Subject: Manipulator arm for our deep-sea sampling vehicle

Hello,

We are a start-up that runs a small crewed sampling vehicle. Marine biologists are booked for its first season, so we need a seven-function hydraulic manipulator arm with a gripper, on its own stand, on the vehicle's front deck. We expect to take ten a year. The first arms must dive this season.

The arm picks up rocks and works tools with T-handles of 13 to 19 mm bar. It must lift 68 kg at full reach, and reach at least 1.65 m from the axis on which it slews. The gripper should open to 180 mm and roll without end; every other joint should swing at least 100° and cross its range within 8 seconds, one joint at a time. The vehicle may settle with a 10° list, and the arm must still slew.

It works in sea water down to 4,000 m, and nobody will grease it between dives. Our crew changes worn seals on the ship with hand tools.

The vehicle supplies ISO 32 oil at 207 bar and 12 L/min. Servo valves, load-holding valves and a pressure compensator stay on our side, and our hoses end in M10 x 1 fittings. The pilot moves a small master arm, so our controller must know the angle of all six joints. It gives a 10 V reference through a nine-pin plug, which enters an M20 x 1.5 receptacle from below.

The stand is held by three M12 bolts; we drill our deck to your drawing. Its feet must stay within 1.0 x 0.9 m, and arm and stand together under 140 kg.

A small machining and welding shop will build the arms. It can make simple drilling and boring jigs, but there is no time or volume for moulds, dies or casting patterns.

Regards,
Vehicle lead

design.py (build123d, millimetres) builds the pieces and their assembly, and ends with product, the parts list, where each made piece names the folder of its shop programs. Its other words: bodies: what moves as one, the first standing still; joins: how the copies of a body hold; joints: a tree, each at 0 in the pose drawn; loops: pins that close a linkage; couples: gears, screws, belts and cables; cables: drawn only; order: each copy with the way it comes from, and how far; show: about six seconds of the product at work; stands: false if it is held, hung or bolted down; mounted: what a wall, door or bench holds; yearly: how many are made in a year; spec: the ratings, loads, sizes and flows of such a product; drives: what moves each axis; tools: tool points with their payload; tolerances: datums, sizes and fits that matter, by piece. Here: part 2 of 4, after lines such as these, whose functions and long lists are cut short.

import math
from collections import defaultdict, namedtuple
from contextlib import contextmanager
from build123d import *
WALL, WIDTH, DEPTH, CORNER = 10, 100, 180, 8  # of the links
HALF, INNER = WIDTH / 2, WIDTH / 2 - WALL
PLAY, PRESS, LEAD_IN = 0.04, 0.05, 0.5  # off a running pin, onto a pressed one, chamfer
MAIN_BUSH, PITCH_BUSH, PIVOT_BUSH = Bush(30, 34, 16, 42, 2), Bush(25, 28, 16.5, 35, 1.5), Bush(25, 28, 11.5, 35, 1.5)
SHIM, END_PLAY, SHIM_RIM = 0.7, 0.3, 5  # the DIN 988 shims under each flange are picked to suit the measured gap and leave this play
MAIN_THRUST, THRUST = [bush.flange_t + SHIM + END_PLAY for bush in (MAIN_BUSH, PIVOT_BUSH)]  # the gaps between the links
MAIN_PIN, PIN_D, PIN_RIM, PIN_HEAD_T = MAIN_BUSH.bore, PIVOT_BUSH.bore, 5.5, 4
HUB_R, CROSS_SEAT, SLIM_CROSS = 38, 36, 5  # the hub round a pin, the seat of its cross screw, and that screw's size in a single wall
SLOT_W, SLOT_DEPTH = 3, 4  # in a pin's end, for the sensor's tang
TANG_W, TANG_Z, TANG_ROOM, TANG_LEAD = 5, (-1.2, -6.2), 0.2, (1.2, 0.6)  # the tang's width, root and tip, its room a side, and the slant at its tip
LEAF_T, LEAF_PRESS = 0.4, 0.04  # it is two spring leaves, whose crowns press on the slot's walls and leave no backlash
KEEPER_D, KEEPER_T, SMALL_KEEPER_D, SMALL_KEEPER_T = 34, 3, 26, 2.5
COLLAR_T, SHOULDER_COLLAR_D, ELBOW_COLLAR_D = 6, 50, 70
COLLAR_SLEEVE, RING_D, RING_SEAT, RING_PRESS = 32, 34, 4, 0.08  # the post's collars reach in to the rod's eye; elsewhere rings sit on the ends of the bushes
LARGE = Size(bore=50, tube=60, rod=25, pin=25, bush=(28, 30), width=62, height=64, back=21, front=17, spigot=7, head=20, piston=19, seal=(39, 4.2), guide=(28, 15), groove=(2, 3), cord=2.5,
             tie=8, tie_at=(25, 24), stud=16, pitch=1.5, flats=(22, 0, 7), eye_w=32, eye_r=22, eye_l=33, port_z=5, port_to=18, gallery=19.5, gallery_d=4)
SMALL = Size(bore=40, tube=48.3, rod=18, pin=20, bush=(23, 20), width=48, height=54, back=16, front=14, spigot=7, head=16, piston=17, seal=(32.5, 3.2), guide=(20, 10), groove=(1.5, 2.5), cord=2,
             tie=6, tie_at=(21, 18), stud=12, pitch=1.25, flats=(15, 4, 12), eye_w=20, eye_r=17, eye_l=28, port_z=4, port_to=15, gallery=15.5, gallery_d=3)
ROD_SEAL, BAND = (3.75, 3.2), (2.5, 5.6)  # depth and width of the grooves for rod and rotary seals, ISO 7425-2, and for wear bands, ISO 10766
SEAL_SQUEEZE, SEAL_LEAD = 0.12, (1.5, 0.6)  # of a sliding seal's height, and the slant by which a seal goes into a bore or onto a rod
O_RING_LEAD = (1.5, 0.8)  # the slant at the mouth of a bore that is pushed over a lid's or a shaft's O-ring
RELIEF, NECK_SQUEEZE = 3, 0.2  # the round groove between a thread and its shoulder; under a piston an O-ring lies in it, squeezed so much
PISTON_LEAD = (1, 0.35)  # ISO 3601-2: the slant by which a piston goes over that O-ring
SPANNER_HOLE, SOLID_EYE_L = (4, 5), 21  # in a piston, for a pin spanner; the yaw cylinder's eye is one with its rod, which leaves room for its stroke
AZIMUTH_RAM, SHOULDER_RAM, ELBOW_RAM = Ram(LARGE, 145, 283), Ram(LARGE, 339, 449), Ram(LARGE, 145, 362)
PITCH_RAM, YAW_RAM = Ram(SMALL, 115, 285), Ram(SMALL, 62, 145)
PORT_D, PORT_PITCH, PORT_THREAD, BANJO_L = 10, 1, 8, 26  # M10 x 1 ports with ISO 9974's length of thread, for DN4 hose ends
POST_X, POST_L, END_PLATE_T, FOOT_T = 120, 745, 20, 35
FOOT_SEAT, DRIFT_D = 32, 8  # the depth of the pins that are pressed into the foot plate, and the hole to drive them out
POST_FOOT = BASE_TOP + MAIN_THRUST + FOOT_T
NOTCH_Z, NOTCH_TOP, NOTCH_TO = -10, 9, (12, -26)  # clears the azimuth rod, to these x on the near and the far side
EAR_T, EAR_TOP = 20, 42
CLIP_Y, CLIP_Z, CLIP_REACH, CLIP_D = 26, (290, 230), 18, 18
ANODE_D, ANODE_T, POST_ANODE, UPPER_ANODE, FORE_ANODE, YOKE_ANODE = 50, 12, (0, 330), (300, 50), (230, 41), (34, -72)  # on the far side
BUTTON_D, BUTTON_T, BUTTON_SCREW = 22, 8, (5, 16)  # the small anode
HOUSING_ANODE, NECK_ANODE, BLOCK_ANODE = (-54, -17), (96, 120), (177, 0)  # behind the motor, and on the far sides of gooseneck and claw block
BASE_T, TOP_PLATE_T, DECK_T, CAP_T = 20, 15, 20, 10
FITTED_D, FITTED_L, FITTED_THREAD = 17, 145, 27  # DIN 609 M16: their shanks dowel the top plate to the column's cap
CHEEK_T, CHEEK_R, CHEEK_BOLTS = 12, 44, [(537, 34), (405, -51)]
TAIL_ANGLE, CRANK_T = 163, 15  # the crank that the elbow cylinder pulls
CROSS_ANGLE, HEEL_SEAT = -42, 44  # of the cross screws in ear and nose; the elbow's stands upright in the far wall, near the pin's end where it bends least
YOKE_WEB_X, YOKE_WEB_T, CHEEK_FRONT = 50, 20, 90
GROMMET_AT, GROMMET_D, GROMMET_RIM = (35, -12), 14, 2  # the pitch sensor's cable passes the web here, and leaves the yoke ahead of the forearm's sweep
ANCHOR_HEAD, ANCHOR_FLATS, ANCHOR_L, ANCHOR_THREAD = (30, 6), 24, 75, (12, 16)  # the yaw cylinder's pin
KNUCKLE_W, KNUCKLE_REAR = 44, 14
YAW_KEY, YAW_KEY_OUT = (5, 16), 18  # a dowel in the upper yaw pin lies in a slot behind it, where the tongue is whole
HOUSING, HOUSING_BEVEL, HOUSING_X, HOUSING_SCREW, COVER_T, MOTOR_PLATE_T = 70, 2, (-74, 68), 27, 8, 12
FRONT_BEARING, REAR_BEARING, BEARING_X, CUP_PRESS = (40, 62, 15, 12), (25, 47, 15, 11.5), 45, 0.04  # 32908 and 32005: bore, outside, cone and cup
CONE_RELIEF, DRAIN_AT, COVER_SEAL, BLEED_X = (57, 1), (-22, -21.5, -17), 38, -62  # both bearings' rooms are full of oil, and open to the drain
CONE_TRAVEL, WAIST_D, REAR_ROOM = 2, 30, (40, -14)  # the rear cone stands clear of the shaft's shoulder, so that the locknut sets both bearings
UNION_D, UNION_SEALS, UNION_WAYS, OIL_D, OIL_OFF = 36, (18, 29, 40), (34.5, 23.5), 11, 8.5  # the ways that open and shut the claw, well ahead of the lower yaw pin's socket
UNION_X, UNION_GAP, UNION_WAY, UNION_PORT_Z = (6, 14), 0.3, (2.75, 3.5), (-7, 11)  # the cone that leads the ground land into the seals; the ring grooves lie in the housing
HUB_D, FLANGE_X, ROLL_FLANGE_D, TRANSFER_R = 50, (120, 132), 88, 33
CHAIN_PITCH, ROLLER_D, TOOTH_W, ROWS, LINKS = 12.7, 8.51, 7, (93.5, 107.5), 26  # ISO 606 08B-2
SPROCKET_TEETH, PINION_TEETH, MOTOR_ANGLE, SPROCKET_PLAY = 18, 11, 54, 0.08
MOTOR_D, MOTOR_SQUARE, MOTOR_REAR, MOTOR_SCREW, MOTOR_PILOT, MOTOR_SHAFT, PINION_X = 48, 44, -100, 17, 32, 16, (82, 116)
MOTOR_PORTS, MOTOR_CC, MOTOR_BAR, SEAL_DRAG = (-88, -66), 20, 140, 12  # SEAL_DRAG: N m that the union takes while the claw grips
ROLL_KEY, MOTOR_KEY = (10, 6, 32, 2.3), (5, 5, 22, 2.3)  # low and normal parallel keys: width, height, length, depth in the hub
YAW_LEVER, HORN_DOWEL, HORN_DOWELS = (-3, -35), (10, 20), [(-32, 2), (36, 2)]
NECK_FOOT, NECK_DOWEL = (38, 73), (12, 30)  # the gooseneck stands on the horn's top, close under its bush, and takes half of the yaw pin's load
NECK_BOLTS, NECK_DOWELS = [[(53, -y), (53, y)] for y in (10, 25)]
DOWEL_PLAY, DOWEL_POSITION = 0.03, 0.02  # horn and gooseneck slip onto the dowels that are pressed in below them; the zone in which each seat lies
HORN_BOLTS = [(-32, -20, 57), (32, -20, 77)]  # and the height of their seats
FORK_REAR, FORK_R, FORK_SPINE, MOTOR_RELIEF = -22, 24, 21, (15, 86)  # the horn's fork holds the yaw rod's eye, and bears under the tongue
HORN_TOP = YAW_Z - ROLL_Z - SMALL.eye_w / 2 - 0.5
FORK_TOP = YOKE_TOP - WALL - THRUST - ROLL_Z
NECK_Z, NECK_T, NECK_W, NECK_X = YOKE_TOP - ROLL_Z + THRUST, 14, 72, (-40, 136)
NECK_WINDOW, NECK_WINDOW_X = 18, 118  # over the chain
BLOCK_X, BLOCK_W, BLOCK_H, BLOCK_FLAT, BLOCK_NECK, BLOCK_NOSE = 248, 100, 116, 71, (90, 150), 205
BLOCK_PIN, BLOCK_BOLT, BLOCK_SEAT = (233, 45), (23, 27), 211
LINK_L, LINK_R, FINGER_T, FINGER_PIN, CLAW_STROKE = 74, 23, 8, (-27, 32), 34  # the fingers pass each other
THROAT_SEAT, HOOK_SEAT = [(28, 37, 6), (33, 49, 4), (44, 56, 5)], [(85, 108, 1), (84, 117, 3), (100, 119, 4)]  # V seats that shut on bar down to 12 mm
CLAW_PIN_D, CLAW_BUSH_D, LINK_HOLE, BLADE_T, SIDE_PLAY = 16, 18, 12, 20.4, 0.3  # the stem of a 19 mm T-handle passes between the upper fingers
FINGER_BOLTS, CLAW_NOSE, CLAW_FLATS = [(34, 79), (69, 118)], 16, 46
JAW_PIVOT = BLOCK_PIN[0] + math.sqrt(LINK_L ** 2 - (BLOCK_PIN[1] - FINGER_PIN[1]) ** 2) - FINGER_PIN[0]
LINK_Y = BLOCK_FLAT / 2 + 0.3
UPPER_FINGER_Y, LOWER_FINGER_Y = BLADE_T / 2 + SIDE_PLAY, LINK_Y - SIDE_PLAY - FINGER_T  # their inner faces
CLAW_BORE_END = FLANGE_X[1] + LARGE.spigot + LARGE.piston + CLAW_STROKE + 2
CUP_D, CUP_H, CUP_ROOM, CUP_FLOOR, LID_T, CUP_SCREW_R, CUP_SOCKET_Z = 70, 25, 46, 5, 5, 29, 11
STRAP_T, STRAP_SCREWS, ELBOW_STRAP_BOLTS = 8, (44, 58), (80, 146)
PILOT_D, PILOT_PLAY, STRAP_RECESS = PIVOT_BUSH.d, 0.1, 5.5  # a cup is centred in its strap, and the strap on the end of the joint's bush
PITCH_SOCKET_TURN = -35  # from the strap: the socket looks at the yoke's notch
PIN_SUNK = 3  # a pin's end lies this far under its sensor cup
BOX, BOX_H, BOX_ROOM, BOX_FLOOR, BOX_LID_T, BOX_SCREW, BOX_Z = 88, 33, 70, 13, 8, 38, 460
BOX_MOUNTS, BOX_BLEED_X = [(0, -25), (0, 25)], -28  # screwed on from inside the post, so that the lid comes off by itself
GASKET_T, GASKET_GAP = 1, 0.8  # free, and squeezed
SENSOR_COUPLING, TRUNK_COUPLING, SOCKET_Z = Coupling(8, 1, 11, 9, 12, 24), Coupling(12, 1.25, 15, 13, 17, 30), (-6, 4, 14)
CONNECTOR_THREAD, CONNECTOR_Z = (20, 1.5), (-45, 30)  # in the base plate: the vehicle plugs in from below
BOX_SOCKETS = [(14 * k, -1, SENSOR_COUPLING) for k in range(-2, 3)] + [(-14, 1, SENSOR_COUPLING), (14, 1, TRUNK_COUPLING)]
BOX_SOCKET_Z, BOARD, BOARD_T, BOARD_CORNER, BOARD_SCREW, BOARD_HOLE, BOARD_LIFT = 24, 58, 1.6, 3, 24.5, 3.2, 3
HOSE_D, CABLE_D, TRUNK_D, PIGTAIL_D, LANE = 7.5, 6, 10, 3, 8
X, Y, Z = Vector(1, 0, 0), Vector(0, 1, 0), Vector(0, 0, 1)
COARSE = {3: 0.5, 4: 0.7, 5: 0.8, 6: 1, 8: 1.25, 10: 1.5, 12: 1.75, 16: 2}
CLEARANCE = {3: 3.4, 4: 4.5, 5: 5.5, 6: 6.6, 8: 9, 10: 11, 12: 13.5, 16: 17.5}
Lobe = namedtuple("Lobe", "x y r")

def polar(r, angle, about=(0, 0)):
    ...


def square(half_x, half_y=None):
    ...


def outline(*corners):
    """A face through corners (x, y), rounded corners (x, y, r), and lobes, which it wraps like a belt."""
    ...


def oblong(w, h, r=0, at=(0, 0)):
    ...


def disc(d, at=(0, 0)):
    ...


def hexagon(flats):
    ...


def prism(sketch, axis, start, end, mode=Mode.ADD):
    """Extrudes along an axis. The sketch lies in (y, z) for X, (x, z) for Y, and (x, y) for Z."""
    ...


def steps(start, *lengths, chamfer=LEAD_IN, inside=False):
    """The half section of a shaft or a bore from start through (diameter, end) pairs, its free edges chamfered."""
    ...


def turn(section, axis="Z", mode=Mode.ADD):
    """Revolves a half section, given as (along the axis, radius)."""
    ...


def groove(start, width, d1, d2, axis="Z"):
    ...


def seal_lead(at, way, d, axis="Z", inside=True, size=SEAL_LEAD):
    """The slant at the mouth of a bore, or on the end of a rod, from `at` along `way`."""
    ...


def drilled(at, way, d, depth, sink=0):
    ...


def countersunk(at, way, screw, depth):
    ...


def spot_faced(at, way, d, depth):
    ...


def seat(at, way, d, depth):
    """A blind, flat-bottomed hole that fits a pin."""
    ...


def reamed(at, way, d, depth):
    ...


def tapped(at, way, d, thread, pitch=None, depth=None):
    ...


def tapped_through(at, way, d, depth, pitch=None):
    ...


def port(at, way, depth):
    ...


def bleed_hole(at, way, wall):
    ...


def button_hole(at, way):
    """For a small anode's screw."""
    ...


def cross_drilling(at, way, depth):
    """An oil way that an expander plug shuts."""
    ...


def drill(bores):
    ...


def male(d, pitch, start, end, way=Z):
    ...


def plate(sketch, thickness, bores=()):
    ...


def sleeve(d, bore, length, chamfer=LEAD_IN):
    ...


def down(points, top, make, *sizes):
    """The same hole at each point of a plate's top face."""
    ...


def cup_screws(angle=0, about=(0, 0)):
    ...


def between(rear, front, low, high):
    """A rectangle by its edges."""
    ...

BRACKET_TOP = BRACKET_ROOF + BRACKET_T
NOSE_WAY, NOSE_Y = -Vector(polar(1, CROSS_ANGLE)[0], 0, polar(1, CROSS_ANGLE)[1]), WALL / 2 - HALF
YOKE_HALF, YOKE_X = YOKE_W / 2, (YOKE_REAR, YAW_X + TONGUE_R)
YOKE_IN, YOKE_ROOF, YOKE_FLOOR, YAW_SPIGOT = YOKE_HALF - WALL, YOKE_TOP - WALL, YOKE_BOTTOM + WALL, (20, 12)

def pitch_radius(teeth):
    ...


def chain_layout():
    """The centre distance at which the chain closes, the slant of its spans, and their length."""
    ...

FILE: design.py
CHAIN_CENTRES, CHAIN_SLANT, CHAIN_SPAN = chain_layout()
MOTOR_AT = polar(CHAIN_CENTRES, MOTOR_ANGLE)  # y and z
HOUSING_HALF, COVER_X, COVER_SPIGOT = HOUSING / 2, HOUSING_X[0] - COVER_T, 6
UNION_PORTS = [Vector(x, -HOUSING_HALF, z) for x, z in zip(UNION_WAYS, UNION_PORT_Z)]
DRAIN_PORT, RELIEF_X, SPIGOT_SCREW_Z = Vector(DRAIN_AT[0], -HOUSING_HALF, DRAIN_AT[2]), BEARING_X - CONE_RELIEF[1], YAW_SPIGOT[1] / 2 - HOUSING_HALF
HOUSING_HOLES = [*[tapped((x, y, z), way, 6, 15) for x, way in zip(HOUSING_X, (X, -X)) for y, z in square(HOUSING_SCREW)],
                 *[tapped((x, y, HOUSING_HALF), -Z, 8, 15) for x, y, _ in HORN_BOLTS], *down(HORN_DOWELS, HOUSING_HALF, seat, HORN_DOWEL[0], HORN_DOWEL[1] / 2),
                 *[port(p, Y, 11) for p in (*UNION_PORTS, DRAIN_PORT)], *[drilled(p + Y * 11, Y, 3, 9) for p in UNION_PORTS], drilled(DRAIN_PORT + Y * 11, Y, 4, 18),
                 bleed_hole((BLEED_X, 0, HOUSING_HALF), -Z, HOUSING_HALF - REAR_BEARING[1] / 2 + 1), *down([HOUSING_ANODE], HOUSING_HALF, button_hole),
                 drilled((BEARING_X, *DRAIN_AT[1:]), -X, 6, BEARING_X - DRAIN_AT[0] + 2), seat((0, 0, -HOUSING_HALF), Z, YAW_SPIGOT[0], YAW_SPIGOT[1] + 0.5),
                 drilled((0, -HOUSING_HALF, SPIGOT_SCREW_Z), Y, CLEARANCE[SLIM_CROSS], HOUSING_HALF - YAW_SPIGOT[0] / 2 + 2)]
COVER_HOLES = [*[countersunk((COVER_X, y, z), X, 6, COVER_T) for y, z in square(HOUSING_SCREW)], *[tapped_through((COVER_X, y, z), X, 4, COVER_T) for y, z in cup_screws(180)]]
COVER_GROOVE = (COVER_SEAL + SMALL.cord - SMALL.groove[1], COVER_SEAL + SMALL.cord + SMALL.groove[1])
MOTOR_SCREWS = [(MOTOR_AT[0] + y, MOTOR_AT[1] + z) for y, z in square(MOTOR_SCREW)]
MOTOR_PLATE_HOLES = [reamed((*MOTOR_AT, MOTOR_PLATE_T), -Z, MOTOR_PILOT, MOTOR_PLATE_T), *down(square(HOUSING_SCREW), MOTOR_PLATE_T, countersunk, 6, MOTOR_PLATE_T),
                     *down(MOTOR_SCREWS, MOTOR_PLATE_T, countersunk, 5, MOTOR_PLATE_T)]
NECK_SEAT, NECK_NOSE_Z, NECK_TOP, FORK_PIN_L, FORK_LOBE, FORK_SET_Z = 149, 84, NECK_Z + NECK_T, 52, 19, HORN_TOP - 10
HORN_HOLES = [spot_faced((*HORN_BOLTS[1][:2], FORK_TOP), -Z, 14, FORK_TOP - HORN_BOLTS[1][2]), *[drilled(p, -Z, CLEARANCE[8], p[2] - HOUSING_HALF) for p in HORN_BOLTS],
              *down(NECK_BOLTS, FORK_TOP, tapped, 10, 20), *down(NECK_DOWELS, FORK_TOP, seat, NECK_DOWEL[0], NECK_DOWEL[1] / 2),
              *down([YAW_LEVER], FORK_TOP, seat, SMALL.pin, FORK_PIN_L), seat((0, 0, FORK_TOP), -Z, PIVOT_BUSH.d, FORK_TOP - HORN_TOP - SMALL.eye_w),
              *[seat((x, y, HOUSING_HALF), Z, HORN_DOWEL[0] + DOWEL_PLAY, HORN_DOWEL[1] / 2 + 1) for x, y in HORN_DOWELS],
              tapped_through((YAW_LEVER[0], YAW_LEVER[1] - FORK_LOBE, FORK_SET_Z), Y, 6, FORK_LOBE - SMALL.pin / 2 + 1)]
NECK_HOLES = [reamed((0, 0, NECK_TOP), -Z, PIVOT_BUSH.d, NECK_T), *down(cup_screws(-120), NECK_TOP, tapped, 4, 8), *down(NECK_BOLTS, NECK_TOP, spot_faced, 17.5, NECK_TOP - NECK_SEAT),
              *down(NECK_BOLTS, NECK_SEAT, drilled, CLEARANCE[10], NECK_SEAT - FORK_TOP), spot_faced((NECK_WINDOW_X, 0, NECK_TOP), -Z, NECK_WINDOW, NECK_TOP - NECK_NOSE_Z),
              *[seat((x, y, FORK_TOP), Z, NECK_DOWEL[0] + DOWEL_PLAY, NECK_DOWEL[1] / 2 + 1) for x, y in NECK_DOWELS], button_hole((NECK_ANODE[0], -NECK_W / 2, NECK_ANODE[1]), Y)]
SHAFT_NOSE, LOCKNUT_X, TRANSFER_X, ROLL_KEY_X = FLANGE_X[1] + LARGE.spigot, (-68, -BEARING_X - REAR_BEARING[2]), sum(FLANGE_X) / 2, 100
SLEEVE_X = (BEARING_X + FRONT_BEARING[2], HOUSING_X[1] + MOTOR_PLATE_T)  # the shaft seal runs on this sleeve, behind the sprocket's keyway
SHAFT_HOLES = [drilled((SHAFT_NOSE, 0, OIL_OFF), -X, OIL_D, SHAFT_NOSE - UNION_WAYS[0] + 3), tapped((SHAFT_NOSE, 0, -OIL_OFF), -X, 12, 11, 1.5, SHAFT_NOSE - UNION_WAYS[1] + 3),
               *[drilled((x, 0, side * UNION_D / 2), -Z * side, 4, 8, 5.5) for x, side in zip(UNION_WAYS, (1, -1))],
               *cross_drilling((TRANSFER_X, 0, -ROLL_FLANGE_D / 2), Z, ROLL_FLANGE_D / 2 - OIL_OFF), drilled((FLANGE_X[1], 0, -TRANSFER_R), -X, 4, 6),
               *[tapped_through((FLANGE_X[1], y, z), -X, 8, FLANGE_X[1] - FLANGE_X[0]) for y, z in square(*BLOCK_BOLT)]]


def make_roll_housing():
    with BuildPart() as part:
        h, c = HOUSING_HALF, HOUSING_BEVEL
        prism(outline(*[p for y, z in square(h) for p in ([(y, z - math.copysign(c, z)), (y - math.copysign(c, y), z)][::1 if y * z > 0 else -1])]), "X", *HOUSING_X)
        turn(steps(HOUSING_X[0], (REAR_BEARING[1] - CUP_PRESS, -BEARING_X), REAR_ROOM, (UNION_D + UNION_GAP, RELIEF_X), (CONE_RELIEF[0], BEARING_X),
                   (FRONT_BEARING[1] - CUP_PRESS, HOUSING_X[1]), inside=True), "X", Mode.SUBTRACT)
        seal_lead(HOUSING_X[0], 1, REAR_BEARING[1] - CUP_PRESS, "X", size=O_RING_LEAD)
        for places_x, (deep, wide) in ((UNION_SEALS, ROD_SEAL), (UNION_WAYS, UNION_WAY)):
            for x in places_x:
                groove(x - wide / 2, wide, UNION_D, UNION_D + 2 * deep, "X")
        drill(HOUSING_HOLES)
    return part.part


def make_roll_cover():
    with BuildPart() as part:
        prism(oblong(HOUSING, HOUSING, 3), "X", COVER_X, HOUSING_X[0])
        turn(steps(HOUSING_X[0] - 1, (REAR_BEARING[1] - 0.1, HOUSING_X[0] + COVER_SPIGOT)), "X")
        groove(HOUSING_X[0] + 1.5, LARGE.groove[1], REAR_BEARING[1] - 2 * LARGE.groove[0], REAR_BEARING[1], "X")
        groove(COVER_X, SMALL.groove[0], *COVER_GROOVE, "X")
        turn(steps(COVER_X, (PILOT_D, HOUSING_X[0] + COVER_SPIGOT), inside=True), "X", Mode.SUBTRACT)
        drill(COVER_HOLES)
    return part.part


def make_motor_plate():
    h, (y, z), m = HOUSING_HALF, MOTOR_AT, MOTOR_SQUARE / 2 + 2
    edge = outline((-h, -h, 3), (h, -h, 3), (h, 6, 10), (y + m, z - m, 6), (y + m, z + m, 6), (y - m, z + m, 6), (-h, h + 4, 6))
    return plate(edge - disc(HUB_D + 2), MOTOR_PLATE_T, MOTOR_PLATE_HOLES)


def make_yaw_horn():
    with BuildPart() as part:
        rear, front = HORN_BOLTS[0][0] - 9, HOUSING_X[1] - 1
        nose = [Lobe(*YAW_LEVER, FORK_LOBE), (front, -HOUSING_HALF, 4), (front, HOUSING_HALF, 4), (NECK_FOOT[0], HOUSING_HALF, 20), (0, FORK_R, 20), (FORK_REAR, MOTOR_RELIEF[0])]
        prism(outline((rear, 8, 5), (rear, -HOUSING_HALF, 5), *nose), "Z", HOUSING_HALF, HORN_BOLTS[0][2])
        prism(outline(*nose), "Z", HORN_BOLTS[0][2], FORK_TOP)
        prism(between(rear, FORK_SPINE, HORN_TOP, HORN_TOP + SMALL.eye_w + 1), "Y", -HOUSING, HOUSING, Mode.SUBTRACT)
        prism(between(MOTOR_RELIEF[0], HOUSING, HOUSING_HALF, MOTOR_RELIEF[1]), "X", rear, front, Mode.SUBTRACT)
        drill(HORN_HOLES)
    return part.part


def make_gooseneck():
    (rear, nose), (heel, toe) = NECK_X, NECK_FOOT
    with BuildPart() as part:
        prism(outline((rear, NECK_Z), (heel, NECK_Z, 9), (heel, FORK_TOP), (toe, FORK_TOP, 9), (88, HORN_TOP, 6), (118, HORN_TOP, 10), (126, NECK_NOSE_Z, 3), (nose, NECK_NOSE_Z, 3), (nose, 92, 3),
                      (88, NECK_TOP, 6), (rear, NECK_TOP)), "Y", -NECK_W / 2, NECK_W / 2)
        prism(outline((rear, -NECK_W / 2, 22), (nose, -NECK_W / 2), (nose, NECK_W / 2), (rear, NECK_W / 2, 22)), "Z", 0, NECK_TOP, Mode.INTERSECT)
        drill(NECK_HOLES)
    return part.part


def tang_slot(end, axis="Z", way=1):
    """Across a pin's end, for the sensor's tang."""
    prism(oblong(MAIN_PIN + 2, SLOT_W), axis, end - way * SLOT_DEPTH, end, Mode.SUBTRACT)


def make_roll_shaft():
    rear, journal = COVER_X + PIN_SUNK, FRONT_BEARING[0] - 0.01
    with BuildPart() as part:
        turn(steps(rear, (20, LOCKNUT_X[0]), (REAR_BEARING[0], CONE_TRAVEL - BEARING_X), (WAIST_D, BEARING_X), (journal, FLANGE_X[0]), (ROLL_FLANGE_D, FLANGE_X[1]), (LARGE.bore - PLAY, SHAFT_NOSE)), "X")
        turn(outline((UNION_X[0], 0), (UNION_X[0], WAIST_D / 2), (UNION_X[1], (UNION_D - PLAY) / 2), (BEARING_X, (UNION_D - PLAY) / 2), (BEARING_X, 0)), "X")
        groove(sum(SLEEVE_X) / 2 - LARGE.groove[1] / 2, LARGE.groove[1], FRONT_BEARING[0] - 2 * LARGE.groove[0], FRONT_BEARING[0], "X")
        groove(FLANGE_X[1] + spigot_groove(LARGE), LARGE.groove[1], LARGE.bore - 2 * LARGE.groove[0], LARGE.bore, "X")
        w, h, long, hub = ROLL_KEY
        prism(oblong(long, w, w / 2, (ROLL_KEY_X, 0)), "Y", FRONT_BEARING[0] / 2 + hub - 0.2 - h, FRONT_BEARING[0], Mode.SUBTRACT)
        tang_slot(rear, "X", -1)
        drill(SHAFT_HOLES)
    return part.part


def make_seal_sleeve():
    bore, long = FRONT_BEARING[0] + PLAY, SLEEVE_X[1] - SLEEVE_X[0]
    with BuildPart() as part:
        turn(steps(0, (HUB_D, long)))
        turn(steps(0, (bore, long), chamfer=0), mode=Mode.SUBTRACT)
        seal_lead(0, 1, bore, size=O_RING_LEAD)
        seal_lead(long, -1, bore, size=O_RING_LEAD)
    return part.part


def chain_pins():
    """The centres of the chain's rollers, as (y, z), starting where it runs onto the sprocket."""
    big, small, pins = pitch_radius(SPROCKET_TEETH), pitch_radius(PINION_TEETH), []
    on, off = MOTOR_ANGLE + 90 - CHAIN_SLANT, MOTOR_ANGLE - 90 + CHAIN_SLANT
    wrap, span, small_wrap = SPROCKET_TEETH * (180 + 2 * CHAIN_SLANT) / 360, CHAIN_SPAN / CHAIN_PITCH, PINION_TEETH * (180 - 2 * CHAIN_SLANT) / 360
    for k in range(LINKS):
        if k <= wrap:
            pins.append(polar(big, on + 360 * k / SPROCKET_TEETH))
        elif k <= wrap + span:
            pins.append(polar((k - wrap) * CHAIN_PITCH, off + 90, polar(big, off)))
        elif k <= wrap + span + small_wrap:
            pins.append(polar(small, off + 360 * (k - wrap - span) / PINION_TEETH, MOTOR_AT))
        else:
            pins.append(polar((k - wrap - span - small_wrap) * CHAIN_PITCH, on + 90, polar(small, on, MOTOR_AT)))
    return pins, on, off - 360 * (wrap + span) / PINION_TEETH


def tip_diameter(teeth):
    return round(2 * pitch_radius(teeth) + 5)


def chain_wheel(teeth, phase, start, hubs, bore, key):
    """A duplex sprocket; hubs: its diameters behind and between the rows of teeth, and its end."""
    (behind, between, end), tip, root = hubs, tip_diameter(teeth), ROLLER_D / 2 + 0.15
    a, b = ROWS
    gap = outline(Lobe(pitch_radius(teeth), 0, root), (tip / 2 + 3, -8.6), (tip / 2 + 3, 8.6))
    with BuildPart() as part:
        turn(steps(start, (behind, a - TOOTH_W / 2), (tip, a + TOOTH_W / 2), (between, b - TOOTH_W / 2), (tip, b + TOOTH_W / 2), (between, end), chamfer=0), "X")
        turn(steps(start, (bore, end), inside=True), "X", Mode.SUBTRACT)
        for k in range(teeth):
            prism(Rot(0, 0, phase + 360 * k / teeth) * gap, "X", start, end, Mode.SUBTRACT)
        prism(oblong(bore / 2 + key[3], key[0], 0, ((bore / 2 + key[3]) / 2, 0)), "X", start, end, Mode.SUBTRACT)
    return part.part


def make_sprocket():
    return chain_wheel(SPROCKET_TEETH, chain_pins()[1], SLEEVE_X[1], (HUB_D, 56, FLANGE_X[0]), FRONT_BEARING[0] + SPROCKET_PLAY, ROLL_KEY)


def make_pinion():
    return chain_wheel(PINION_TEETH, chain_pins()[2], PINION_X[0], (30, 30, PINION_X[1]), MOTOR_SHAFT, MOTOR_KEY)


# ---- Claw ----

BLOCK_SEALS = (BLOCK_X - 12, BLOCK_X - 6)
BLOCK_HOLES = [*[spot_faced((BLOCK_X, y, z), -X, 14, BLOCK_X - BLOCK_SEAT) for y, z in square(*BLOCK_BOLT)],
               *[drilled((FLANGE_X[1], y, z), X, CLEARANCE[8], BLOCK_SEAT - FLANGE_X[1]) for y, z in square(*BLOCK_BOLT)],
               spot_faced((FLANGE_X[1], 0, -TRANSFER_R), X, 10, 1.15), drilled((FLANGE_X[1] + 1.15, 0, -TRANSFER_R), X, 5.5, CLAW_BORE_END - FLANGE_X[1] + 1),
               *cross_drilling((CLAW_BORE_END + 1, 0, -BLOCK_H / 2), Z, BLOCK_H / 2 - 18), button_hole((BLOCK_ANODE[0], -BLOCK_W / 2, BLOCK_ANODE[1]), Y),
               *[reamed((BLOCK_PIN[0], BLOCK_FLAT / 2, side * BLOCK_PIN[1]), -Y, CLAW_BUSH_D, BLOCK_FLAT) for side in (1, -1)]]
CLAW_ROD_X = CLAW_BORE_END - 1 - JAW_PIVOT  # the piston's shoulder, from the jaws' pivot
CLAW_ROD_HOLES = [reamed((0, BLADE_T / 2, 0), -Y, CLAW_PIN_D, BLADE_T)]
FINGER_HOLES = [*down([(0, 0), FINGER_PIN], FINGER_T, reamed, CLAW_BUSH_D, FINGER_T), *down(FINGER_BOLTS, FINGER_T, drilled, CLEARANCE[6], FINGER_T)]
LINK_HOLES = down([(0, 0), (LINK_L, 0)], FINGER_T, reamed, LINK_HOLE, FINGER_T)


def make_claw_block():
    flat, side, tall = BLOCK_FLAT / 2, BLOCK_W / 2, BLOCK_H / 2
    with BuildPart() as part:
        prism(outline((side, 22), (flat, tall), (-flat, tall), (-side, 22), (-side, -22), (-flat, -tall), (flat, -tall), (side, -22)), "X", BLOCK_NECK[1], BLOCK_X)
        turn(steps(FLANGE_X[1], (BLOCK_NECK[0], BLOCK_NECK[1] + 1)), "X")
        for y in (flat, -side):
            prism(oblong(side - flat, BLOCK_H, 0, (y + (side - flat) / 2, 0)), "X", BLOCK_NOSE, BLOCK_X, Mode.SUBTRACT)
        turn(steps(FLANGE_X[1], (LARGE.bore, CLAW_BORE_END), (LARGE.guide[0], BLOCK_SEALS[0] - 3), (LARGE.rod + 0.2, BLOCK_X), inside=True), "X", Mode.SUBTRACT)
        seal_lead(FLANGE_X[1], 1, LARGE.bore, "X")
        rod_grooves(LARGE, BLOCK_SEALS, "X")
        drill(BLOCK_HOLES)
    return part.part


def make_claw_rod():
    c, nose = LARGE, CLAW_NOSE
    with BuildPart() as part:
        turn(steps(CLAW_ROD_X - stud_length(c), (c.stud, CLAW_ROD_X), (c.rod - PLAY, nose)), "X")
        relief(c, CLAW_ROD_X - RELIEF / 2, "X")
        seal_lead(CLAW_ROD_X, 1, c.rod - PLAY, "X", inside=False)
        for side in (1, -1):
            prism(oblong(2 * CLAW_FLATS, 40), "Y", side * BLADE_T / 2, side * c.rod, Mode.SUBTRACT)
        drill(CLAW_ROD_HOLES)
    return part.part


def make_finger():
    return plate(outline(Lobe(0, 0, 18), *THROAT_SEAT, *HOOK_SEAT, (122, 106, 2), (131, 120, 3), (99, 151, 14), Lobe(*FINGER_PIN, 17)), FINGER_T, FINGER_HOLES)


def make_jaw_link():
    return plate(outline(Lobe(0, 0, LINK_R), Lobe(LINK_L, 0, LINK_R)), FINGER_T, LINK_HOLES)


def end_holes(length, screw, thread):
    return [tapped((0, 0, length / 2), -Z, screw, thread), tapped((0, 0, -length / 2), Z, screw, thread)]


LINK_PIN_L = 2 * (LINK_Y + FINGER_T)
LINK_PIN_HOLES, JAW_PIN_HOLES = end_holes(LINK_PIN_L, 6, 12), end_holes(2 * LINK_Y, 8, 12)


def make_link_pin():
    with BuildPart() as part:
        turn(steps(-LINK_PIN_L / 2, (LINK_HOLE - 0.02, -LINK_Y), (CLAW_PIN_D - PLAY, LINK_Y), (LINK_HOLE - 0.02, LINK_PIN_L / 2), chamfer=0.3))
        drill(LINK_PIN_HOLES)
    return part.part


def make_jaw_pin():
    return cylinder_pin(CLAW_PIN_D, 2 * LINK_Y, JAW_PIN_HOLES)


def make_upper_finger_spacer():
    return sleeve(12, CLEARANCE[6], 2 * UPPER_FINGER_Y, 0.3)


def make_lower_finger_spacer():
    return sleeve(12, CLEARANCE[6], 2 * LOWER_FINGER_Y, 0.3)


# ---- Cylinders ----

def ties(c):
    return square(*c.tie_at)


def cap_anode(c):
    """On the back of a cap, beside its pin's bore"""
    return BUTTON_D / 2 - c.height / 2, 0, -c.back


def cap_holes(c):
    return [reamed((0, c.width / 2, 0), -Y, c.bush[0], c.width), port((c.height / 2, 0, c.port_z), -X, c.height / 2 - c.port_to), button_hole(cap_anode(c), Z),
            drilled((c.gallery, 0, c.front + c.spigot), -Z, c.gallery_d, c.front + c.spigot - c.port_z), *down(ties(c), c.front, tapped, c.tie, 2.5 * c.tie)]


def head_holes(c):
    return [port((c.height / 2, 0, c.head / 2 - 1), -X, c.height / 2 - c.port_to), drilled((c.gallery, 0, -c.spigot), Z, c.gallery_d, c.spigot + c.head / 2 - 1),
            *down(ties(c), c.head, drilled, CLEARANCE[c.tie], c.head)]


def eye_holes(c):
    return [reamed((0, c.eye_w / 2, 0), -Y, c.bush[0], c.eye_w), tapped_through((0, 0, -c.eye_l), Z, c.stud, c.eye_l - 4, c.pitch)]


def seal_root(c):
    return c.bore - 2 * c.groove[0]


def spigot_groove(c):
    """How far a spigot's seal groove starts from its block."""
    return (c.spigot - c.groove[1]) / 2


def head_grooves(c):
    """Where the rod seal's groove starts, and the scraper's."""
    return c.head - c.groove[1] - 7, c.head - c.groove[1] - 2


def rod_grooves(c, starts, axis="Z"):
    for start, (deep, wide) in zip(starts, (ROD_SEAL, c.groove)):
        groove(start, wide, c.rod, c.rod + 2 * deep, axis)


def stud_length(c):
    """Of the thread and its relief."""
    return c.piston - 0.5


def neck(d, pitch):
    return round(d - 2 * pitch + 0.6, 1)


def relief(c, middle, axis="Z"):
    r = RELIEF / 2
    turn(outline(Lobe(middle, neck(c.stud, c.pitch) / 2 + r, r), (middle + r, c.rod), (middle - r, c.rod)), axis, Mode.SUBTRACT)


def eye_length(ram):
    return SOLID_EYE_L if ram is YAW_RAM else ram.size.eye_l


def barrel_length(ram):
    return ram.stroke + ram.size.piston + 2 * ram.size.spigot


def rod_length(ram):
    """From the piston's shoulder to the eye's."""
    c = ram.size
    return ram.closed - eye_length(ram) - c.front - c.spigot - c.piston


def tie_length(ram):
    c = ram.size
    return 2 * c.tie + barrel_length(ram) + c.head + c.tie + 2


def cylinder_cap(c):
    with BuildPart() as part:
        prism(oblong(c.height, c.width, 4), "Z", -c.back, c.front)
        turn(steps(c.front - 1, (c.bore - PLAY, c.front + c.spigot)))
        groove(c.front + spigot_groove(c), c.groove[1], seal_root(c), c.bore)
        drill(cap_holes(c))
    return part.part


def cylinder_head(c):
    with BuildPart() as part:
        prism(oblong(c.height, c.width, 4), "Z", 0, c.head)
        turn(steps(-c.spigot, (c.bore - PLAY, 1)))
        groove(-spigot_groove(c) - c.groove[1], c.groove[1], seal_root(c), c.bore)
        turn(steps(-c.spigot, (c.guide[0], c.guide[1] - c.spigot), (c.rod + 0.2, c.head), chamfer=0.3, inside=True), mode=Mode.SUBTRACT)
        rod_grooves(c, head_grooves(c))
        drill(head_holes(c))
    return part.part


def piston_holes(c):
    return [tapped_through((0, 0, c.piston - RELIEF), -Z, c.stud, c.piston - RELIEF, c.pitch), spot_faced((0, 0, c.piston), -Z, c.stud, RELIEF),
            *[drilled((side * (c.stud + c.seal[0]) / 4, 0, 0), Z, *SPANNER_HOLE) for side in (1, -1)]]


def piston_grooves(c):
    """Where the wear band's groove starts, and the seal's."""
    return 2, c.piston - 3.3 - c.seal[1]


def piston(c):
    with BuildPart() as part:
        turn(steps(0, (c.bore - 0.2, c.piston)))
        for z, (root, width) in zip(piston_grooves(c), ((c.bore - 2 * BAND[0], BAND[1]), c.seal)):
            groove(z, width, root, c.bore)
        drill(piston_holes(c))
        seal_lead(c.piston, -1, c.stud, size=PISTON_LEAD)
    return part.part


def rod_necks(ram):
    """The middles of a rod's reliefs."""
    return [-RELIEF / 2] if ram is YAW_RAM else [-RELIEF / 2, rod_length(ram) + RELIEF / 2]


def rod_threads(ram):
    c, long = ram.size, rod_length(ram)
    return [male(c.stud, c.pitch, -stud_length(c), -RELIEF), male(c.stud, c.pitch, long + RELIEF, long + stud_length(c))][:len(rod_necks(ram))]


def eye_side(c, length):
    return outline(Lobe(0, 0, c.eye_r), (-c.rod / 2 - 1, -length), (c.rod / 2 + 1, -length))

def rod_ends(ram):
    """The reliefs, and the slant by which the rod goes through its seals."""
    for middle in rod_necks(ram):
        relief(ram.size, middle)
    seal_lead(0, 1, ram.size.rod - PLAY, inside=False)


def rod(ram):
    c, long = ram.size, rod_length(ram)
    flats, near, far = c.flats
    with BuildPart() as part:
        turn(steps(-stud_length(c), (c.stud, 0), (c.rod - PLAY, long), (c.stud, long + stud_length(c))))
        rod_ends(ram)
        for side in (1, -1):
            prism(between(-c.rod, c.rod, long - far, long - near), "Y", side * flats / 2, side * c.rod, Mode.SUBTRACT)
    return part.part


def rod_eye(c):
    with BuildPart() as part:
        prism(eye_side(c, c.eye_l), "Y", -c.eye_w / 2, c.eye_w / 2)
        drill(eye_holes(c))
    return part.part


def barrel(ram):
    c, long = ram.size, barrel_length(ram)
    with BuildPart() as part:
        turn(steps(0, (c.tube, long)))
        turn(steps(0, (c.bore, long), chamfer=0), mode=Mode.SUBTRACT)
        seal_lead(0, 1, c.bore)
        seal_lead(long, -1, c.bore)
    return part.part


def make_large_cap():
    return cylinder_cap(LARGE)


def make_small_cap():
    return cylinder_cap(SMALL)


def make_large_head():
    return cylinder_head(LARGE)


def make_small_head():
    return cylinder_head(SMALL)


def make_large_piston():
    return piston(LARGE)


def make_small_piston():
    return piston(SMALL)


def make_large_eye():
    return rod_eye(LARGE)


def make_small_eye():
    return rod_eye(SMALL)


def make_short_barrel():
    return barrel(ELBOW_RAM)


def make_shoulder_barrel():
    return barrel(SHOULDER_RAM)


def make_pitch_barrel():
    return barrel(PITCH_RAM)


def make_yaw_barrel():
    return barrel(YAW_RAM)


def make_azimuth_rod():
    return rod(AZIMUTH_RAM)


def make_shoulder_rod():
    return rod(SHOULDER_RAM)


def make_elbow_rod():
    return rod(ELBOW_RAM)


def make_pitch_rod():
    return rod(PITCH_RAM)


YAW_EYE_Z = rod_length(YAW_RAM) + SOLID_EYE_L
YAW_ROD_HOLES = [reamed((0, SMALL.eye_w / 2, YAW_EYE_Z), -Y, SMALL.bush[0], SMALL.eye_w)]


def make_yaw_rod():
    c = SMALL
    with BuildPart() as part:
        turn(steps(-stud_length(c), (c.stud, 0), (c.rod - PLAY, YAW_EYE_Z)))
        rod_ends(YAW_RAM)
        prism(Pos(0, YAW_EYE_Z) * eye_side(c, SOLID_EYE_L), "Y", -c.eye_w / 2, c.eye_w / 2)
        drill(YAW_ROD_HOLES)
    return part.part


# ---- Pins, collars and keepers ----

CHEEK_Y = HALF + CHEEK_T
EAR_Y, CRANK_Y = INNER - MAIN_THRUST - EAR_T / 2, INNER - CRANK_T / 2
Pivot = namedtuple("Pivot", "bush inner outer y screw angle seat")  # half the width over each member; where the cross screw stands, its size, its way and its seat
PIVOTS = {"shoulder": Pivot(MAIN_BUSH, INNER - MAIN_THRUST, HALF, EAR_Y, (6, 35), CROSS_ANGLE, CROSS_SEAT), "elbow": Pivot(MAIN_BUSH, HALF, CHEEK_Y, NOSE_Y, (SLIM_CROSS, 45), -90, HEEL_SEAT),
          "pitch": Pivot(PITCH_BUSH, HALF, YOKE_HALF, NOSE_Y, (SLIM_CROSS, 35), CROSS_ANGLE, CROSS_SEAT)}
AZIMUTH_PIN_L = END_PLATE_T + THRUST + TOP_PLATE_T - PIN_SUNK
AZIMUTH_PIN_HOLES = [tapped_through((PIN_D / 2, 0, END_PLATE_T / 2), -X, 6, PIN_D)]
YAW_PIN_Z, LOWER_YAW_PIN_L = (-WALL / 2 - END_PLAY - PIVOT_BUSH.length - 1, WALL / 2 + THRUST + NECK_T - PIN_SUNK), WALL + THRUST + END_PLAY
YAW_KEY_Z = (WALL - YAW_KEY[0]) / 2
UPPER_YAW_PIN_HOLES = [reamed((PIN_D / 2, 0, YAW_KEY_Z), -X, YAW_KEY[0], PIN_D / 2 - YAW_KEY_OUT + YAW_KEY[1] + 2)]
LOWER_YAW_PIN_HOLES = [tapped_through((YAW_SPIGOT[0] / 2, 0, LOWER_YAW_PIN_L + YAW_SPIGOT[1] / 2), -X, SLIM_CROSS, YAW_SPIGOT[0])]
PIN_LENGTHS = {"knuckle": 2 * CHEEK_Y, "collar": WIDTH + 2 * COLLAR_T, "crank": 2 * INNER, "forearm": WIDTH, "lever": KNUCKLE_W, "anchor": BASE_T + BRACKET_TOP}
STUD_TOP = NOTCH_Z + LARGE.eye_w / 2 + 1 - POST_FOOT
STUD_HOLES = [tapped((0, 0, STUD_TOP), -Z, 10, 20)]
FORK_PIN_HOLES = [tapped((0, 0, FORK_PIN_L / 2), -Z, 8, 12)]  # to draw it


def pivot_holes(joint):
    p = PIVOTS[joint]
    return [tapped_through((p.bush.bore / 2, 0, p.y), -X, p.screw[0], p.bush.bore)]


def pivot_pin(joint):
    p = PIVOTS[joint]
    head, end = -p.inner - p.bush.length - 2 * END_PLAY, p.outer + STRAP_T - PIN_SUNK
    with BuildPart() as part:
        turn(steps(head - PIN_HEAD_T, (p.bush.bore + 2 * PIN_RIM, head), (p.bush.bore - PLAY, end)))
        tang_slot(end)
        drill(pivot_holes(joint))
    return part.part


def make_shoulder_pin():
    return pivot_pin("shoulder")


def make_elbow_pin():
    return pivot_pin("elbow")


def make_pitch_pin():
    return pivot_pin("pitch")


def make_azimuth_pin():
    with BuildPart() as part:
        turn(steps(0, (PIN_D - PLAY, AZIMUTH_PIN_L)))
        tang_slot(AZIMUTH_PIN_L)
        drill(AZIMUTH_PIN_HOLES)
    return part.part


def make_upper_yaw_pin():
    with BuildPart() as part:
        turn(steps(YAW_PIN_Z[0], (PIN_D - PLAY, YAW_PIN_Z[1])))
        tang_slot(YAW_PIN_Z[1])
        drill(UPPER_YAW_PIN_HOLES)
    return part.part


def make_lower_yaw_pin():
    with BuildPart() as part:
        turn(steps(-PIN_HEAD_T, (PIN_D + 2 * PIN_RIM, 0), (PIN_D - PLAY, LOWER_YAW_PIN_L), (YAW_SPIGOT[0] - PLAY, LOWER_YAW_PIN_L + YAW_SPIGOT[1])))
        drill(LOWER_YAW_PIN_HOLES)
    return part.part


def make_fork_pin():
    return cylinder_pin(SMALL.pin, FORK_PIN_L, FORK_PIN_HOLES)


def make_yaw_anchor_pin():
    (d, thread), (head, high) = ANCHOR_THREAD, ANCHOR_HEAD
    with BuildPart() as part:
        turn(steps(-ANCHOR_L - thread, (d, -ANCHOR_L), (SMALL.pin - PLAY, END_PLAY), (head, high)))
        groove(-ANCHOR_L - RELIEF, RELIEF, neck(d, COARSE[d]), d + 1)
        for side in (1, -1):  # spanner flats
            prism(oblong(head, 10, 0, (0, side * (ANCHOR_FLATS / 2 + 5))), "Z", 0, high, Mode.SUBTRACT)
    return part.part


def pin_holes(name):
    return end_holes(PIN_LENGTHS[name], *((8, 12) if name == "lever" else (10, 20)))


def cylinder_pin(d, length, bores):
    with BuildPart() as part:
        turn(steps(-length / 2, (d - PLAY, length / 2)))
        drill(bores)
    return part.part


def make_knuckle_pin():
    return cylinder_pin(LARGE.pin, PIN_LENGTHS["knuckle"], pin_holes("knuckle"))


def make_collar_pin():
    return cylinder_pin(LARGE.pin, PIN_LENGTHS["collar"], pin_holes("collar"))


def make_crank_pin():
    return cylinder_pin(LARGE.pin, PIN_LENGTHS["crank"], pin_holes("crank"))


def make_forearm_pin():
    return cylinder_pin(SMALL.pin, PIN_LENGTHS["forearm"], pin_holes("forearm"))


def make_lever_pin():
    return cylinder_pin(SMALL.pin, PIN_LENGTHS["lever"], pin_holes("lever"))


def make_anchor_pin():
    return cylinder_pin(LARGE.pin, PIN_LENGTHS["anchor"], pin_holes("anchor"))


def pressed_pin(d, top, bores=()):
    """Stands in the foot plate, whose face is z = 0."""
    with BuildPart() as part:
        turn(steps(-FOOT_SEAT, (d + PRESS, 0), (d - PLAY, top), chamfer=1))
        drill(bores) if bores else None
    return part.part


def make_foot_pin():
    return pressed_pin(MAIN_PIN, END_PLAY + MAIN_BUSH.length + 2)


def make_lever_stud():
    return pressed_pin(LARGE.pin, STUD_TOP, STUD_HOLES)


def keeper(d, bore, thickness):
    with BuildPart() as part:
        turn(steps(0, (d, thickness)))
        drill([drilled((0, 0, 0), Z, bore, thickness)])
    return part.part


def make_keeper():
    return keeper(KEEPER_D, 10.5, KEEPER_T)


def make_small_keeper():
    return keeper(SMALL_KEEPER_D, 8.5, SMALL_KEEPER_T)


def make_post_collar():
    reach = HALF - LARGE.eye_w / 2 - SIDE_PLAY
    with BuildPart() as part:
        turn(steps(-reach, (COLLAR_SLEEVE - 2, -WALL), (COLLAR_SLEEVE + PRESS, 0), (SHOULDER_COLLAR_D, COLLAR_T)))
        turn(steps(-reach, (LARGE.pin + PLAY, COLLAR_T), inside=True), mode=Mode.SUBTRACT)
    return part.part


def make_arm_collar():
    return sleeve(ELBOW_COLLAR_D, LARGE.pin + 0.2, COLLAR_T, 1)


def make_short_ring():
    return sleeve(RING_D, LARGE.bush[0] - RING_PRESS, INNER - LARGE.width / 2 - SIDE_PLAY)


# ---- Sensors and junction box ----

LID_SPIGOT, CUP_PILOT = 6.5, 2
CUP_HOLES = [tapped_through((0, 0, CUP_FLOOR), -Z, 10, CUP_FLOOR + CUP_PILOT, 0.75), *down(cup_screws(), CUP_H, drilled, CLEARANCE[4], CUP_H),
             spot_faced((CUP_D / 2, 0, CUP_SOCKET_Z), -X, 14, 1), tapped_through((CUP_D / 2 - 1, 0, CUP_SOCKET_Z), -X, SENSOR_COUPLING.thread, (CUP_D - CUP_ROOM) / 2, SENSOR_COUPLING.pitch),
             bleed_hole((-CUP_D / 2, 0, CUP_SOCKET_Z), X, (CUP_D - CUP_ROOM) / 2 + 1)]
LID_HOLES = down(cup_screws(), LID_T, countersunk, 4, LID_T)
STRAP_HOLES, PITCH_STRAP_HOLES = [down(cup_screws(angle), STRAP_T, tapped_through, 4, STRAP_T) for angle in (0, -PITCH_SOCKET_TURN)]
MAIN_PILOT = [seat((0, 0, 0), Z, MAIN_BUSH.d + PILOT_PLAY, STRAP_RECESS), reamed((0, 0, STRAP_T), -Z, PILOT_D, STRAP_T)]
TAB_SCREWS = down([(r, 0) for r in STRAP_SCREWS], STRAP_T, drilled, CLEARANCE[6], STRAP_T)
TAB_HOLES, PITCH_TAB_HOLES = MAIN_PILOT + STRAP_HOLES + TAB_SCREWS, [reamed((0, 0, STRAP_T), -Z, PITCH_BUSH.d + PILOT_PLAY, STRAP_T)] + PITCH_STRAP_HOLES + TAB_SCREWS
ELBOW_STRAP_HOLES = MAIN_PILOT + STRAP_HOLES + down([(r, 0) for r in ELBOW_STRAP_BOLTS], STRAP_T, drilled, CLEARANCE[8], STRAP_T)
BOX_SCREWS, BOX_WALL = square(BOX_SCREW - 2, BOX_SCREW), (BOX - BOX_ROOM) / 2
BOX_HOLES = [*down(BOX_SCREWS, BOX_H, tapped, 4, 13), *down(square(BOARD_SCREW), BOX_FLOOR, tapped, 3, 6.5), *[tapped((x, y, 0), Z, 5, 7) for x, y in BOX_MOUNTS],
             *[tapped_through((x, side * BOX / 2, BOX_SOCKET_Z), -Y * side, size.thread, BOX_WALL + 3, size.pitch) for x, side, size in BOX_SOCKETS],
             bleed_hole((BOX_BLEED_X, BOX / 2, BOX_SOCKET_Z), -Y, BOX_WALL + 3)]
BOX_LID_HOLES = down(BOX_SCREWS, BOX_LID_T, drilled, CLEARANCE[4], BOX_LID_T)


def make_sensor_cup():
    with BuildPart() as part:
        turn(steps(-CUP_PILOT, (PILOT_D - PILOT_PLAY, 0), (CUP_D, CUP_H)))
        drill([seat((0, 0, CUP_H), -Z, CUP_ROOM, CUP_H - CUP_FLOOR)])
        seal_lead(CUP_H, -1, CUP_ROOM, size=O_RING_LEAD)
        drill(CUP_HOLES)
    return part.part


def make_sensor_lid():
    with BuildPart() as part:
        turn(steps(-LID_SPIGOT, (CUP_ROOM - 0.1, 0), (CUP_D, LID_T)))
        groove(-LID_SPIGOT + 1.5, LARGE.groove[1], CUP_ROOM - 2 * LARGE.groove[0], CUP_ROOM)
        drill(LID_HOLES)
    return part.part


def strap(length, r, bores):
    return plate(outline(Lobe(0, 0, CUP_D / 2), (CUP_D / 2 + 4, -r, 8), Lobe(length, 0, r), (CUP_D / 2 + 4, r, 8)), STRAP_T, bores)


def make_sensor_tab():
    return strap(STRAP_SCREWS[1], 11, TAB_HOLES)


def make_pitch_tab():
    return strap(STRAP_SCREWS[1], 11, PITCH_TAB_HOLES)


def make_elbow_strap():
    return strap(ELBOW_STRAP_BOLTS[1] + 6, 19, ELBOW_STRAP_HOLES)


def make_junction_box():
    with BuildPart() as part:
        prism(oblong(BOX, BOX, 6), "Z", 0, BOX_H)
        prism(oblong(BOX_ROOM, BOX_ROOM, 9), "Z", BOX_FLOOR, BOX_H, Mode.SUBTRACT)
        drill(BOX_HOLES)
    return part.part


def make_box_lid():
    return plate(oblong(BOX, BOX, 6), BOX_LID_T, BOX_LID_HOLES)


def make_box_gasket():
    return plate(oblong(BOX, BOX, 6) - oblong(BOX_ROOM, BOX_ROOM, 9), GASKET_T, down(BOX_SCREWS, GASKET_T, drilled, CLEARANCE[4], GASKET_T))


def make_junction_board():
    return plate(oblong(BOARD, BOARD, BOARD_CORNER), BOARD_T, down(square(BOARD_SCREW), BOARD_T, drilled, BOARD_HOLE, BOARD_T))


# ---- Bought parts ----

HEADS = {3: (5.5, 2.5, 5.5), 4: (7, 3, 7), 5: (8.5, 4, 8), 6: (10, 5, 10), 8: (13, 6, 13), 10: (16, 8, 16), 16: (24, 14, 24)}  # cap head, its key, hexagon
NUT_H = {6: (5.2, 7), 8: (6.8, 9.2), 16: (14.8, 19.6)}  # of the hexagon, and over the nylon insert


def socket(flats, top, depth):
    prism(hexagon(flats), "Z", top - depth, top, Mode.SUBTRACT)


def cap_screw(d, length):
    with BuildPart() as part:
        turn(steps(-length, (d, 0), (HEADS[d][0], d), chamfer=0))
        socket(HEADS[d][1], d, 0.55 * d)
    return part.part


def button_screw(d, length):
    with BuildPart() as part:
        turn(outline((-length, 0), (-length, d / 2), (0, d / 2), (0, 0.875 * d), (0.1 * d, 0.875 * d), (0.38 * d, 0.68 * d), (0.55 * d, 0.38 * d), (0.55 * d, 0)))
        socket(0.6 * d, 0.55 * d, 0.33 * d)
    return part.part


def flush_screw(d, length):
    with BuildPart() as part:
        turn(outline((-length, 0), (-length, d / 2), (-0.62 * d, d / 2), (0, 1.12 * d), (0, 0)))
        socket(0.62 * d, 0, 0.44 * d)
    return part.part


def hex_bolt(d, length):
    with BuildPart() as part:
        turn(steps(-length, (d, 0), chamfer=0))
        prism(hexagon(HEADS[d][2]), "Z", 0, {10: 6.4, 16: 10}[d])
    return part.part


def make_fitted_bolt():
    with BuildPart() as part:
        turn(steps(-FITTED_L, (16, FITTED_THREAD - FITTED_L), (FITTED_D, 0), chamfer=0))
        prism(hexagon(HEADS[16][2]), "Z", 0, 10)
    return part.part


def plug(d, length):
    with BuildPart() as part:
        turn(steps(-length, (d, 0), chamfer=0))
        socket(d / 2, 0, 0.4 * length)
    return part.part


def lock_nut(d):
    with BuildPart() as part:
        prism(hexagon(HEADS[d][2]) - disc(d), "Z", 0, NUT_H[d][0])
        prism(disc(0.9 * HEADS[d][2]) - disc(d), "Z", *NUT_H[d])
    return part.part


def dowel(d, length):
    with BuildPart() as part:
        turn(steps(0, (d, length), chamfer=0.1 * d))
    return part.part


def ring(bore, d, length):
    return sleeve(d, bore, length, 0)


def o_ring(bore, cord):
    with BuildPart() as part:
        Torus((bore + cord) / 2, cord / 2)
    return part.part


def wear_band(c):
    return ring(c.bore - 2 * BAND[0], c.bore - PLAY, BAND[1])


def sliding_seal(root, face, width):
    """A polyurethane ring over its energiser, as one piece"""
    lip = face + SEAL_SQUEEZE * (face - root)
    with BuildPart() as part:
        turn(outline((0.1, root / 2), (width - 0.1, root / 2), (0.75 * width, lip / 2), (0.25 * width, lip / 2)))
    return part.part


def piston_seal(c):
    return sliding_seal(c.seal[0], c.bore, c.seal[1])


def shaft_seal(d):
    return sliding_seal(d + 2 * ROD_SEAL[0], d, ROD_SEAL[1])


def flanged_bush(size):
    with BuildPart() as part:
        turn(steps(size.flange_t - size.length, (size.d, 0), (size.flange_d, size.flange_t), chamfer=0.3))
        turn(steps(size.flange_t - size.length, (size.bore, size.flange_t), chamfer=0.3, inside=True), mode=Mode.SUBTRACT)
    return part.part


def shim(size, thickness=SHIM):
    return ring(size.d + 0.2, size.d + 2 * SHIM_RIM + 1, thickness)


def scraper(c):
    return ring(c.rod - 0.4, c.rod + 2 * c.groove[0], c.groove[1])


def tie_rod(ram):
    with BuildPart() as part:
        turn(steps(-tie_length(ram), (ram.size.tie, 0), chamfer=0))
    return part.part


def make_banjo():
    with BuildPart() as part:
        turn(steps(-PORT_THREAD, (PORT_D, 0), (16, 11), chamfer=0))
        prism(hexagon(13), "Z", 11, 15)
        prism(disc(10, (0, 5.5)), "X", 0, BANJO_L)
        drill([drilled((0, 0, -PORT_THREAD), Z, 5, PORT_THREAD + 8), drilled((BANJO_L, 0, 5.5), -X, 4, BANJO_L)])
    return part.part


def make_hose_end():
    with BuildPart() as part:
        turn(steps(-PORT_THREAD, (PORT_D, 1), (11, BANJO_L), chamfer=0))
        prism(hexagon(14), "Z", 0, 8)
        drill([drilled((0, 0, BANJO_L), -Z, 4, BANJO_L + PORT_THREAD)])
    return part.part


def keyed_nose(d, play=0):
    return disc(d - play) - between(0.35 * d - play / 2, d, -d, d)


def wall_socket(size):
    inner, collar, mouth = SOCKET_Z
    with BuildPart() as part:
        turn(steps(inner, (size.thread, 1), (size.shell, mouth), chamfer=0.3))
        prism(hexagon(size.flats), "Z", 0, collar)
        prism(keyed_nose(size.shell - 3), "Z", collar + 2, mouth, Mode.SUBTRACT)
    return part.part


def cable_plug(size):
    _, collar, mouth = SOCKET_Z
    with BuildPart() as part:
        turn(steps(collar + 1, (size.sleeve, size.length - 6), (size.sleeve - 3, size.length)))
        prism(disc(size.shell) - keyed_nose(size.shell - 3, 0.2), "Z", collar + 3, mouth, Mode.SUBTRACT)
        prism(disc(size.shell), "Z", collar, collar + 3, Mode.SUBTRACT)
    return part.part


def make_connector():
    (low, high), d = CONNECTOR_Z, CONNECTOR_THREAD[0]
    with BuildPart() as part:
        turn(steps(low, (d - 2, -BASE_T), (d, 1), (14, high)))
        prism(hexagon(27), "Z", 0, 8)
        prism(keyed_nose(d - 6), "Z", low, low + 12, Mode.SUBTRACT)
    return part.part


def make_anode():
    with BuildPart() as part:
        turn(outline((0, 0), (0, ANODE_D / 2), (ANODE_T, ANODE_D / 2 - 4, 2), (ANODE_T, 0)))
        drill([spot_faced((0, 0, ANODE_T), -Z, 12, 5), drilled((0, 0, ANODE_T), -Z, CLEARANCE[6], ANODE_T)])
    return part.part


def make_button_anode():
    with BuildPart() as part:
        turn(outline((0, 0), (0, BUTTON_D / 2), (BUTTON_T, BUTTON_D / 2 - 2, 2), (BUTTON_T, 0)))
        drill([countersunk((0, 0, BUTTON_T), -Z, BUTTON_SCREW[0], BUTTON_T)])
    return part.part


def make_grommet():
    with BuildPart() as part:
        turn(steps(-YOKE_WEB_T, (GROMMET_D, 0), (GROMMET_D + 2 * GROMMET_RIM, GROMMET_RIM)))
        turn(steps(-YOKE_WEB_T, (CABLE_D, GROMMET_RIM), chamfer=1, inside=True), mode=Mode.SUBTRACT)
    return part.part


def make_cable_clip():
    centre = (CLIP_REACH, CLIP_D / 2 + 2)
    with BuildPart() as part:
        prism(disc(CLIP_D + 4, centre) + oblong(CLIP_REACH + 6, 2, 0, (CLIP_REACH / 2 - 3, 1)) - disc(CLIP_D, centre), "Y", -7, 7)
        drill([drilled((0, 0, 2), -Z, CLEARANCE[6], 2)])
    return part.part


def make_potentiometer():
    with BuildPart() as part:
        turn(steps(-1, (10, CUP_FLOOR), (22, CUP_FLOOR + 11), chamfer=0))
        drill([drilled((0, 0, -1), Z, 6.05, 14)])
    return part.part


def make_potentiometer_shaft():
    (root_z, tip_z), wall = TANG_Z, SLOT_W / 2
    leaf = [(wall - TANG_ROOM, root_z), (wall + LEAF_PRESS, tip_z + TANG_LEAD[0]), (wall - TANG_LEAD[1], tip_z)]
    with BuildPart() as part:
        turn(steps(root_z, (6, 12.9), chamfer=0))
        for side in (1, -1):
            prism(outline(*[(side * y, z) for y, z in leaf], *[(side * (y - LEAF_T), z) for y, z in leaf[::-1]]), "X", -TANG_W / 2, TANG_W / 2)
    return part.part


def taper_ring(size, inner):
    """One ring of a taper roller bearing, the rollers' large end up; the rollers count with the inner ring."""
    bore, d, width, cup = size
    low, high = (0.62 * bore + 0.38 * d) / 2, (0.35 * bore + 0.65 * d) / 2
    edge, gap, end = (bore / 2, 0, width) if inner else (d / 2, 0.05, cup)
    with BuildPart() as part:
        turn(outline((0, edge), (end, edge), (end, low + gap + (high - low) * end / width), (0, low + gap)))
    return part.part


def make_locknut():
    with BuildPart() as part:
        turn(steps(0, (38, 7)))
        for k in range(4):
            prism(Rot(0, 0, 90 * k) * oblong(4, 5, 0, (19, 0)), "Z", 0, 7, Mode.SUBTRACT)
        drill([drilled((0, 0, 7), -Z, REAR_BEARING[0], 7)])
    return part.part


def key(size):
    return plate(oblong(size[2] - 0.1, size[0] - 0.02, size[0] / 2 - 0.01), size[1])


MOTOR_HOLES = [*[tapped((HOUSING_X[1], y, z), -X, 5, 12) for y, z in square(MOTOR_SCREW)], *[tapped((x, -MOTOR_D / 2, 0), Y, PORT_D, 10, PORT_PITCH) for x in MOTOR_PORTS]]
MOTOR_SHAFT_HOLES = [tapped((PINION_X[1], 0, 0), -X, 6, 12)]
MOTOR_KEY_X = sum(PINION_X) / 2


def make_roll_motor():
    with BuildPart() as part:
        turn(steps(MOTOR_REAR, (MOTOR_D, HOUSING_X[1]), (MOTOR_PILOT - PLAY, HOUSING_X[1] + 6), chamfer=1), "X")
        prism(oblong(MOTOR_SQUARE, MOTOR_SQUARE, 3), "X", HOUSING_X[1] - 34, HOUSING_X[1])
        prism(oblong(MOTOR_D / 2, 24, 0, (-MOTOR_D / 4, 0)), "X", MOTOR_PORTS[0] - 10, MOTOR_PORTS[-1] + 10)
        drill(MOTOR_HOLES + [drilled((HOUSING_X[1] + 6, 0, 0), -X, 20.05, 40)])
    return part.part


def make_motor_shaft():
    w, h, long, hub = MOTOR_KEY
    with BuildPart() as part:
        turn(steps(HOUSING_X[1] - 33.9, (20, PINION_X[0]), (MOTOR_SHAFT - 0.02, PINION_X[1]), chamfer=0), "X")
        prism(oblong(long, w, w / 2, (MOTOR_KEY_X, 0)), "Y", MOTOR_SHAFT / 2 + hub - 0.2 - h, MOTOR_SHAFT, Mode.SUBTRACT)
        drill(MOTOR_SHAFT_HOLES)
    return part.part
